**Product**
An open, self-aligning rolling bearing for the shafts of industrial gearboxes.

**Who needs it and why**
Gearbox builders whose long shafts bend under load, and whose two housing bores are never quite in line. A rigid bearing is overloaded at its edges there.

**Fits into**
- Shaft seat 75 mm, m6; housing bore 130 mm, H7
- Width 25 mm, set by the existing housing
- Shoulders 4.5 mm high on shaft and housing, with fillets up to 1.5 mm
- The housing supplies seals and oil

**Targets**
- Steady load: 11 kN radial with 1 kN axial, either way
- Life: 10,000 hours at 1,000 rpm, by ISO 281
- Starting shocks: 40 kN radial, without denting
- Misalignment: 1° each way while running at the steady load
- Oil temperature: up to 100 °C
- Inspection: off the shaft, the inner ring turns at least 60° out of the outer ring by hand, without tools; nothing drops out

**Standards**
- Boundary sizes to ISO 15, tolerances to ISO 492 normal class
- Radial clearance to ISO 5753 group N (0.05 to 0.08 mm)

**Volume and maker**
- 20,000 a year
- Made by a bearing shop that turns, hardens and grinds
- It has no ring-rolling mill
- Its milling machines work in three axes, with no tilting indexer

# The design

**What the load asks for**

Ten thousand hours at 1,000 rpm is 600 million turns. The axial load counts for more than its size, because the contact lines can lean only a little in a bearing 25 mm wide. At a 7° lean, ISO 281 gives an equivalent load of 11 + 0.45 × cot 7° × 1 = 14.7 kN. A roller bearing then needs a dynamic rating of 14.7 × 600^0.3 = 100 kN. The 40 kN shock is a question of static rating, and the 1° lean decides how much raceway must lie beyond the rollers.

**Barrels in a sphere, in two rows**

If the outer raceway is part of a sphere about the bearing's centre, everything inside it can lean freely. Balls would run in it too, but for the radial load alone they need 11 × 600^(1/3) = 93 kN, and two rows of twenty 12 mm balls rate under 50 kN. Barrel rollers spread the load along a line.

One row of long barrels is simpler, but it handles axial load badly. The force on a sphere points through its centre. With 1 kN axial to 11 kN radial it leans 5.2°, so the pressure moves 58.5 × sin 5.2° = 5.3 mm toward one end of the roller. Two rows leaning opposite ways have that lean built in, one for each direction.

**Fitting two rows into 25 mm**

The sphere has a radius of 58.5 mm, which leaves 6.5 mm of outer ring at mid-width. Each row has 20 rollers, 12 mm thick and 9 mm long.

The contact angle is squeezed from both sides. At 5° the pockets of the two rows would cut through the cage's middle. At 9°, with the shaft leaning 1°, the middle of the track lies 58.5 × sin 10° = 10.2 mm out, and the full part of the barrel reaches 2 mm further, past the sphere's edge at 11.2 mm. At 7° it reaches 10.1 mm, and the web between the pocket floors is still about 3 mm thick.

Twenty-four rollers a row would leave prongs of about 1.4 mm between the pockets. Twenty leave about 4 mm and still give the rating: 1.15 × 85.8 × (2 × 7.2 × cos 7°)^(7/9) × 20^(3/4) × 12^(29/27) ≈ 106 kN, where 7.2 mm is the roller's length between its corners.

**Keeping load off the roller ends**

The barrel has a profile radius of 56.5 mm over its middle 4 mm, just under the raceways' 58.5 mm. From there it falls away at R30. Light loads stay in the middle, and under heavier ones the track lengthens into the relieved part instead of meeting a sharp end.

**A set that can be swung out**

With the set swung out, the outer ring no longer holds the rollers that stand outside it. The cage does it. Its prongs reach past the rollers' axes, so a pocket's mouth is 0.8 mm or more narrower than a roller. The pocket is a 12.2 mm bore set 0.1 mm inside the roller's axis, which limits the outward float to about 0.1 mm. A plain band 1.3 mm wide at each mouth of the sphere puts the ring's edge about 0.24 mm outside the sphere, so a drooping roller meets the band and is lifted home.

Along its axis a roller is stopped by the pocket's floor and by a shoulder on the inner ring, which overlaps its flat end by 0.8 mm. That shoulder also blocks filling. A cage with closed outer rims would block it again, so the prongs are open at their ends. Each shoulder has one filling notch, 12.5 mm in diameter, whose floor stands 0.5 mm above the raceway. A roller must be pushed over this lip, springing the cage.

**Rings**

Both rings and the rollers are 100Cr6 at about 62 HRC. Tempering at 160 °C keeps their sizes steady in oil at 100 °C. With no ring mill, the blanks are lengths of annealed bearing tube, turned, hardened and ground. Hardening moves the rings, so every face that fits or rolls is ground afterwards, and the raceways are honed. The inner raceways have small reliefs at both edges for the wheel's corner. Notches are milled while the steel is soft. The 2 mm ring corners clear the 1.5 mm fillets.

**Rollers and cage**

At 800,000 a year, rollers are cold headed from wire, hardened, ground, tumbled and superfinished. Sorting by diameter sets the radial clearance, 0.06 mm nominal.

The cage is one piece of spun-cast brass, CC754S, which runs well on hard steel when oil is thin. It is turned from tube. A rib 1.8 mm wide rides on the inner ring's middle land with 0.2 mm of play on the diameter, so no separate guide ring is needed. The pockets lean 7° and the shop has no tilting indexer, so a T-slot cutter mills them in levels from each side, and tumbling smooths the fine ridges.

Nothing is bought but tube, wire and oil.

**Assembly**

1. Slide the cage over a shoulder on to the land.
2. Push rollers in through the notches, nose down, turning the inner ring one pitch each time. Leave four pockets empty, two at each end of one diameter.
3. Pass the set edgewise into the outer ring. With four pockets empty it clears the 114.8 mm mouth by about 0.7 mm.
4. Turn it so the empty pockets stand outside, and fill them. The full set is about 1.8 mm too large to come out again.
5. Swing it into line, check the clearance and oil it.

**Check against the brief**

- **Seats, width and shoulders:** met, at 75 × 130 × 25 mm in line, which is ISO 15 series 02. The ISO 492 limits are set for bore (−0.015 mm), outside (−0.018 mm) and width (−0.15 mm); those for run-out still have to be. At 1° the inner ring's face stands 46.7 × sin 1° = 0.8 mm beyond the outer's, so covers need that room.
- **Life:** met. (106 / 14.7)^(10/3) is about 720 million turns, or 12,000 hours.
- **Shock:** met in line. The static rating by ISO 76 is 44 × 0.886 × 2 × 20 × 7.2 × 12 × cos 7° ≈ 130 kN, over three times the shock. A shock with the shaft at 1° lengthens the track to about the sphere's edge; the pressure there is to be worked out before release, and tested.
- **Misalignment:** not shown yet. At 1° the full part of the barrel ends at 10.1 mm, inside the sphere's edge at 11.2 mm, but the steady load carries the track on into the relieved part. How far must be calculated, and the barrel's profile changed if the track passes the edge. The relieved end of the barrel already overhangs the lead-in from about 0.5°.
- **Temperature:** met by the tempering.
- **Clearance:** met before fitting. An m6 shaft expands the inner ring and leaves roughly 0.02 to 0.05 mm of the nominal 0.06 mm.
- **Swinging out:** the angle is met, since nothing stops the set. Hand effort is to be tested: I estimate under 1 N·m when oiled, but a dry set may snag. If it does, the mouth's edge needs more rounding.
- **Nothing drops out:** to be tested. With all play taken up, only about 0.1 mm of catch is estimated to remain at a notch, and a low roller standing there can be pushed out. Fitters must keep the notches near the pivot, a rule the brief doesn't give. So this stays open: the lip must be raised or the cage's play cut, unless the buyer, still to be asked, agrees to the rule.

Other trade-offs remain. The pocket lips leave only 0.05 mm a side. Filling may slightly yield a pocket's corner, more so if a roller is forced in level; that stress is still to be calculated, and the corner reshaped if it yields. The 25 mm width costs rating against the 31 mm wide ISO series with the same seats, and the bearing replaces one of those only with a 6 mm spacer.

design.py (build123d, millimetres) builds the pieces and their assembly, and ends with product, the parts list, where each made piece names the folder of its shop programs. Its other words: bodies: what moves as one, the first standing still; joins: how the copies of a body hold; joints: a tree, each at 0 in the pose drawn; couples: gears, screws, belts and cables; order: each copy with the way it comes from, and how far; show: about six seconds of the product at work; stands: false if it is held, hung or bolted down; mounted: what a wall, door or bench holds; planet: wheels on a carrier; part_of: the larger machine; yearly: how many are made in a year; spec: the ratings, loads, sizes and flows of such a product; turn: leaves its place by turning.

FILE: design.py
"""Double-row spherical roller bearing with a one-piece brass cage, its inner set swung out."""
from math import asin, atan2, cos, degrees, radians, sqrt

from build123d import *


# Both rings: ISO 15 dimension series 02, for a 75 m6 shaft and a 130 H7 housing
BORE, OUTSIDE, WIDTH = 75, 130, 25
BORE_MINUS, OUTSIDE_MINUS, WIDTH_MINUS = 0.015, 0.018, 0.15  # ISO 492 normal class: none may be over size
CORNER = 2  # clears the seats' fillets of 1.5
SPHERE_R = 58.5  # the outer raceway; the inner ones are hollowed to the same radius
LEAD_IN, MOUTH_EDGE = 1.3, 0.1  # a plain band at each mouth of the sphere lifts drooping rollers home as the set swings in
CONTACT = 7
CLEARANCE = 0.06  # radial, ISO 5753 group N, set by the grade of roller chosen for each pair of rings

# Rollers
ROLLERS = 20  # in each row
ROLLER_D, ROLLER_L, ROLLER_CORNER = 12, 9, 1
BARREL_R, BARREL_ARC = 56.5, 2  # a little under the raceways' radius, for so many degrees each way from the middle
DROP_R = 30  # from there the barrel falls away faster, which keeps the load off the ends
FLOOR_PLAY, SHOULDER_PLAY = 0.1, 0.15  # at a roller's inner and outer end

# Inner ring
LAND_D = 95  # both shoulders; the land between the raceways is as high
SHOULDER_EDGE = 0.8
RELIEF_R, RELIEF_DEPTH = 0.5, 0.3  # run-out for the wheel at both edges of each raceway
NOTCH_D = 12.5  # one filling notch in each shoulder
NOTCH_LIP = 0.5  # its floor stands so far above the raceway: a roller is pushed past it, and can't drop out

# Cage
CAGE_D, CAGE_W = 110.5, 20  # the prongs reach over the rollers: a pocket's mouth is 1 narrower than a roller
TIP_D, TAPER_W = 109.5, 3  # the prongs' backs fall away toward their tips
PRONG_BORE = 100
RIB_W, RIB_FILLET = 1.8, 0.4  # the rib that rides on the land
RIB_BORE = LAND_D + 0.2
POCKET_D = 12.2  # a bore along the roller's axis
POCKET_SINK = 0.1  # it lies so far inside that axis, so that its lips hold a swung-out roller close to the raceway

SWING, LEAN = 36, 29

PITCH = 360 / ROLLERS
NOTCHED = ROLLERS // 4  # the pocket of each row that faces its notch: inside the outer ring, where a fitter keeps it to swing the set
FIRST = PITCH / 4  # of each row, seen from its own side: the rows stand half a pitch apart
SEAT_R = SPHERE_R - ROLLER_D / 2 - CLEARANCE / 4  # centre of a roller, along its line of contact
RACE_R = SPHERE_R - ROLLER_D - CLEARANCE / 2  # inner raceway, along the same line
FLOOR = ROLLER_L / 2 + FLOOR_PLAY  # from that line in to the pocket's floor
REACH = ROLLER_L / 2 + SHOULDER_PLAY  # and out to the shoulder
MOUTH_D = 2 * sqrt(SPHERE_R**2 - (WIDTH / 2 - LEAD_IN) ** 2)
NOTCH_AT = RACE_R + NOTCH_LIP + NOTCH_D / 2  # the notch's axis, along the line of contact
RELIEF_AT = (RACE_R + SPHERE_R - sqrt(SPHERE_R**2 - (REACH - RELIEF_R) ** 2) + RELIEF_R - RELIEF_DEPTH, REACH - RELIEF_R)
UPWARD = (Align.CENTER, Align.CENTER, Align.MIN)


def seat(row, k):
    """Place of roller k in row 0 or 1: x along its line of contact, z out through its outer end."""
    return Rot(180 * row, 0, 0) * Rot(0, 0, FIRST + k * PITCH) * Rot(0, -CONTACT, 0) * Pos(SEAT_R, 0, 0)


def make_outer_ring():
    with BuildPart() as ring:
        with BuildSketch(Plane.XZ) as section:
            Rectangle(OUTSIDE / 2, WIDTH / 2, align=Align.MIN)
            Circle(SPHERE_R, mode=Mode.SUBTRACT)
            Rectangle(MOUTH_D, WIDTH, mode=Mode.SUBTRACT)
            chamfer(section.vertices().group_by(Axis.Y)[-1].sort_by(Axis.X)[0], MOUTH_EDGE)
            fillet(section.vertices().group_by(Axis.Y)[-1].sort_by(Axis.X)[-1], CORNER)
            mirror(about=Plane.XZ)
        revolve(axis=Axis.Z)
    return ring.part


def make_inner_ring():
    with BuildSketch() as raceway:  # x along the line of contact
        with Locations((RACE_R + SPHERE_R, 0)):
            Circle(SPHERE_R)
        Rectangle(OUTSIDE, 2 * RELIEF_AT[1], mode=Mode.INTERSECT)
        for side, lean in ((1, 0), (-1, -CONTACT)):  # the shoulder's face is square to the roller, the land's to the bore
            with Locations((RELIEF_AT[0], side * RELIEF_AT[1])):
                Circle(RELIEF_R)
                Rectangle(ROLLER_D, 2 * RELIEF_R, lean, align=(Align.MIN, Align.CENTER))
    with BuildPart() as ring:
        with BuildSketch(Plane.XZ) as section:
            with Locations((BORE / 2, 0)):
                Rectangle((LAND_D - BORE) / 2, WIDTH / 2, align=Align.MIN)
            fillet(section.vertices().group_by(Axis.Y)[-1].sort_by(Axis.X)[0], CORNER)
            chamfer(section.vertices().group_by(Axis.Y)[-1].sort_by(Axis.X)[-1], SHOULDER_EDGE)
            add(raceway.sketch.rotate(Axis.Z, CONTACT), mode=Mode.SUBTRACT)
            mirror(about=Plane.XZ)
        revolve(axis=Axis.Z)
        with Locations(*[seat(row, NOTCHED) * Pos(NOTCH_AT - SEAT_R, 0, RELIEF_AT[1]) for row in (0, 1)]):
            Cylinder(NOTCH_D / 2, ROLLER_L, align=UPWARD, mode=Mode.SUBTRACT)
    return ring.part


def make_roller():
    with BuildPart() as roller:
        with BuildSketch(Plane.XZ) as section:
            with BuildLine():
                barrel = CenterArc((ROLLER_D / 2 - BARREL_R, 0), BARREL_R, -BARREL_ARC, 2 * BARREL_ARC)
                upper = JernArc(barrel @ 1, barrel % 1, DROP_R, 10)
                lower = JernArc(barrel @ 0, -(barrel % 0), DROP_R, -10)
                Polyline(upper @ 1, (0, (upper @ 1).Y), (0, (lower @ 1).Y), lower @ 1)
            make_face()
            Rectangle(2 * ROLLER_D, ROLLER_L, mode=Mode.INTERSECT)
            fillet(section.vertices().group_by(Axis.X)[1], ROLLER_CORNER)
        revolve(axis=Axis.Z)
    return roller.part


def make_cage():
    with BuildPart() as cage:
        with BuildSketch(Plane.XZ) as section:
            Polygon((RIB_BORE / 2, 0), (CAGE_D / 2, 0), (CAGE_D / 2, CAGE_W / 2 - TAPER_W), (TIP_D / 2, CAGE_W / 2),
                    (PRONG_BORE / 2, CAGE_W / 2), (PRONG_BORE / 2, RIB_W / 2), (RIB_BORE / 2, RIB_W / 2), align=None)
            fillet(section.vertices().group_by(Axis.X)[1].sort_by(Axis.Y)[0], RIB_FILLET)
            mirror(about=Plane.XZ)
        revolve(axis=Axis.Z)
        with Locations(*[seat(row, k) * Pos(-POCKET_SINK, 0, -FLOOR) for row in (0, 1) for k in range(ROLLERS)]):
            Cylinder(POCKET_D / 2, CAGE_W, rotation=(0, 0, 180), align=UPWARD, mode=Mode.SUBTRACT)
    return cage.part


STANDING = Pos(0, 0, OUTSIDE / 2) * Rot(90, 0, 0) * Rot(0, 0, LEAN)
SWUNG = STANDING * Rot(0, -SWING, 0)
SEATS = [SWUNG * seat(row, k) for row in (0, 1) for k in range(ROLLERS)]

if __name__ == "__main__":
    roller = make_roller()
    assembly = Compound(children=[
        STANDING * make_outer_ring(),  # Outer ring-1
        SWUNG * make_inner_ring(),  # Inner ring-1
        SWUNG * make_cage(),  # Cage-1
        *[place * roller for place in SEATS],  # Roller
    ])

STEEL = "bearing steel 100Cr6"
BRASS = "brass CC754S"
outer, inner = Plane(STANDING), Plane(SWUNG)
rollers = {f"Roller-{n}": Plane(place) for n, place in enumerate(SEATS, 1)}
furthest_out = sorted(rollers, key=lambda name: abs((rollers[name].origin - inner.origin).dot(inner.y_dir)))
first = [f"Roller-{row * ROLLERS + NOTCHED + 1}" for row in (0, 1)]
last = furthest_out[:4]  # their pockets stay empty until the set has passed edgewise into the outer ring
cage_ratio = -SPHERE_R / (SPHERE_R + RACE_R)  # against the inner ring; 0.44 of the shaft's speed against the housing
roller_ratio = RACE_R * cos(radians(CONTACT)) / (ROLLER_D / 2)
in_line = {"shaft.tilt": degrees(asin(-inner.z_dir.Z)), "shaft.lean": degrees(atan2(inner.z_dir.X, -inner.z_dir.Y))}


def fill(name):
    """The inner ring is turned until its notch faces the pocket. The roller is pushed in nose down over the notch's lip,
    which springs the cage: straight moves here"""
    at = rollers[name]
    return {"put": [name], "path": [at.z_dir * ROLLER_CORNER + at.x_dir * NOTCH_LIP, at.z_dir * (ROLLER_L + 2), at.x_dir * 2 * ROLLER_D]}


def fill_row(way):
    """The rest of a row goes in like that, one roller at a time, the ring turned a pitch for each: one step here"""
    return {"put": [name for name, at in rollers.items() if at.z_dir.dot(way) > 0 and name not in first + last], "from": way, "travel": WIDTH}


product = {
    "name": "Spherical roller bearing",
    "yearly": 20000,
    "part_of": "gearbox",
    "pieces": {
        "Outer ring": {"folder": "outer_ring", "material": STEEL, "finish": "polished steel"},
        "Inner ring": {"folder": "inner_ring", "material": STEEL, "finish": "polished steel"},
        "Roller": {"folder": "roller", "material": STEEL, "finish": "polished steel"},
        "Cage": {"folder": "cage", "material": BRASS, "finish": "brass"},
    },
    "bodies": {"outer": ["Outer ring-1"], "inner": ["Inner ring-1"], "cage": ["Cage-1"], **{name.lower(): [name] for name in rollers}},
    "joins": [[name, "Cage-1", "snap"] for name in rollers],  # the prongs give as a roller passes the notch's lip, then hold it behind it
    "joints": [
        {"name": "shaft", "type": "ball", "on": "outer", "moves": "inner", "at": inner.origin, "axis": inner.z_dir,
         "range": {"tilt": [-180, 180], "lean": [-180, 180], "turn": [-360, 360]}},
        {"name": "cage", "type": "hinge", "on": "inner", "moves": "cage", "at": inner.origin, "axis": inner.z_dir},
        # A roller has no pin: raceways and pocket guide it, and swung out it floats 0.1 in the pocket
        *[{"name": name.lower(), "type": "hinge", "on": "cage", "moves": name.lower(), "at": at.origin, "axis": at.z_dir}
          for name, at in rollers.items()],
    ],
    # The shaft's load presses the rollers on both raceways; the unloaded ones are only pushed along by the cage
    "couples": [
        {"follows": "cage", "drive": "shaft.turn", "ratio": cage_ratio, "between": [furthest_out[-1], "Outer ring-1"], "friction": True, "planet": True},
        *[{"follows": name.lower(), "drive": "cage", "ratio": roller_ratio if at.z_dir.dot(inner.z_dir) > 0 else -roller_ratio,
           "between": [name, "Inner ring-1"], "friction": True, "planet": True} for name, at in rollers.items()],
    ],
    "order": [
        {"group": "set", "steps": [
            {"put": ["Inner ring-1"]},
            {"put": ["Cage-1"], "from": inner.z_dir, "travel": WIDTH},
            *[fill(name) for name in first],
            fill_row(inner.z_dir),
            fill_row(-inner.z_dir)]},
        {"put": ["Outer ring-1"]},
        {"put": ["@set"], "turn": {"at": outer.origin, "axis": outer.x_dir, "angle": 90}, "from": outer.z_dir, "travel": OUTSIDE},
        *[fill(name) for name in last],
    ],
    "stands": False,
    "mounted": ["Outer ring-1"],  # in the bore of a housing
    # Ratings: 106 kN dynamic (ISO 281), 132 kN static (ISO 76); the usual load is a tenth of the first.
    "spec": {"size": [OUTSIDE, None, OUTSIDE],
             "loads": [{"on": "Inner ring-1", "newtons": 11000, "way": [0, 0, -1], "at": inner.origin}]},
    "show": [
        {"move": in_line, "seconds": 1.5},
        {"move": {"shaft.turn": 360}, "seconds": 3, "steady": True},
        {"move": {"shaft.tilt": 0, "shaft.lean": 0}, "seconds": 1.5},
    ],
}
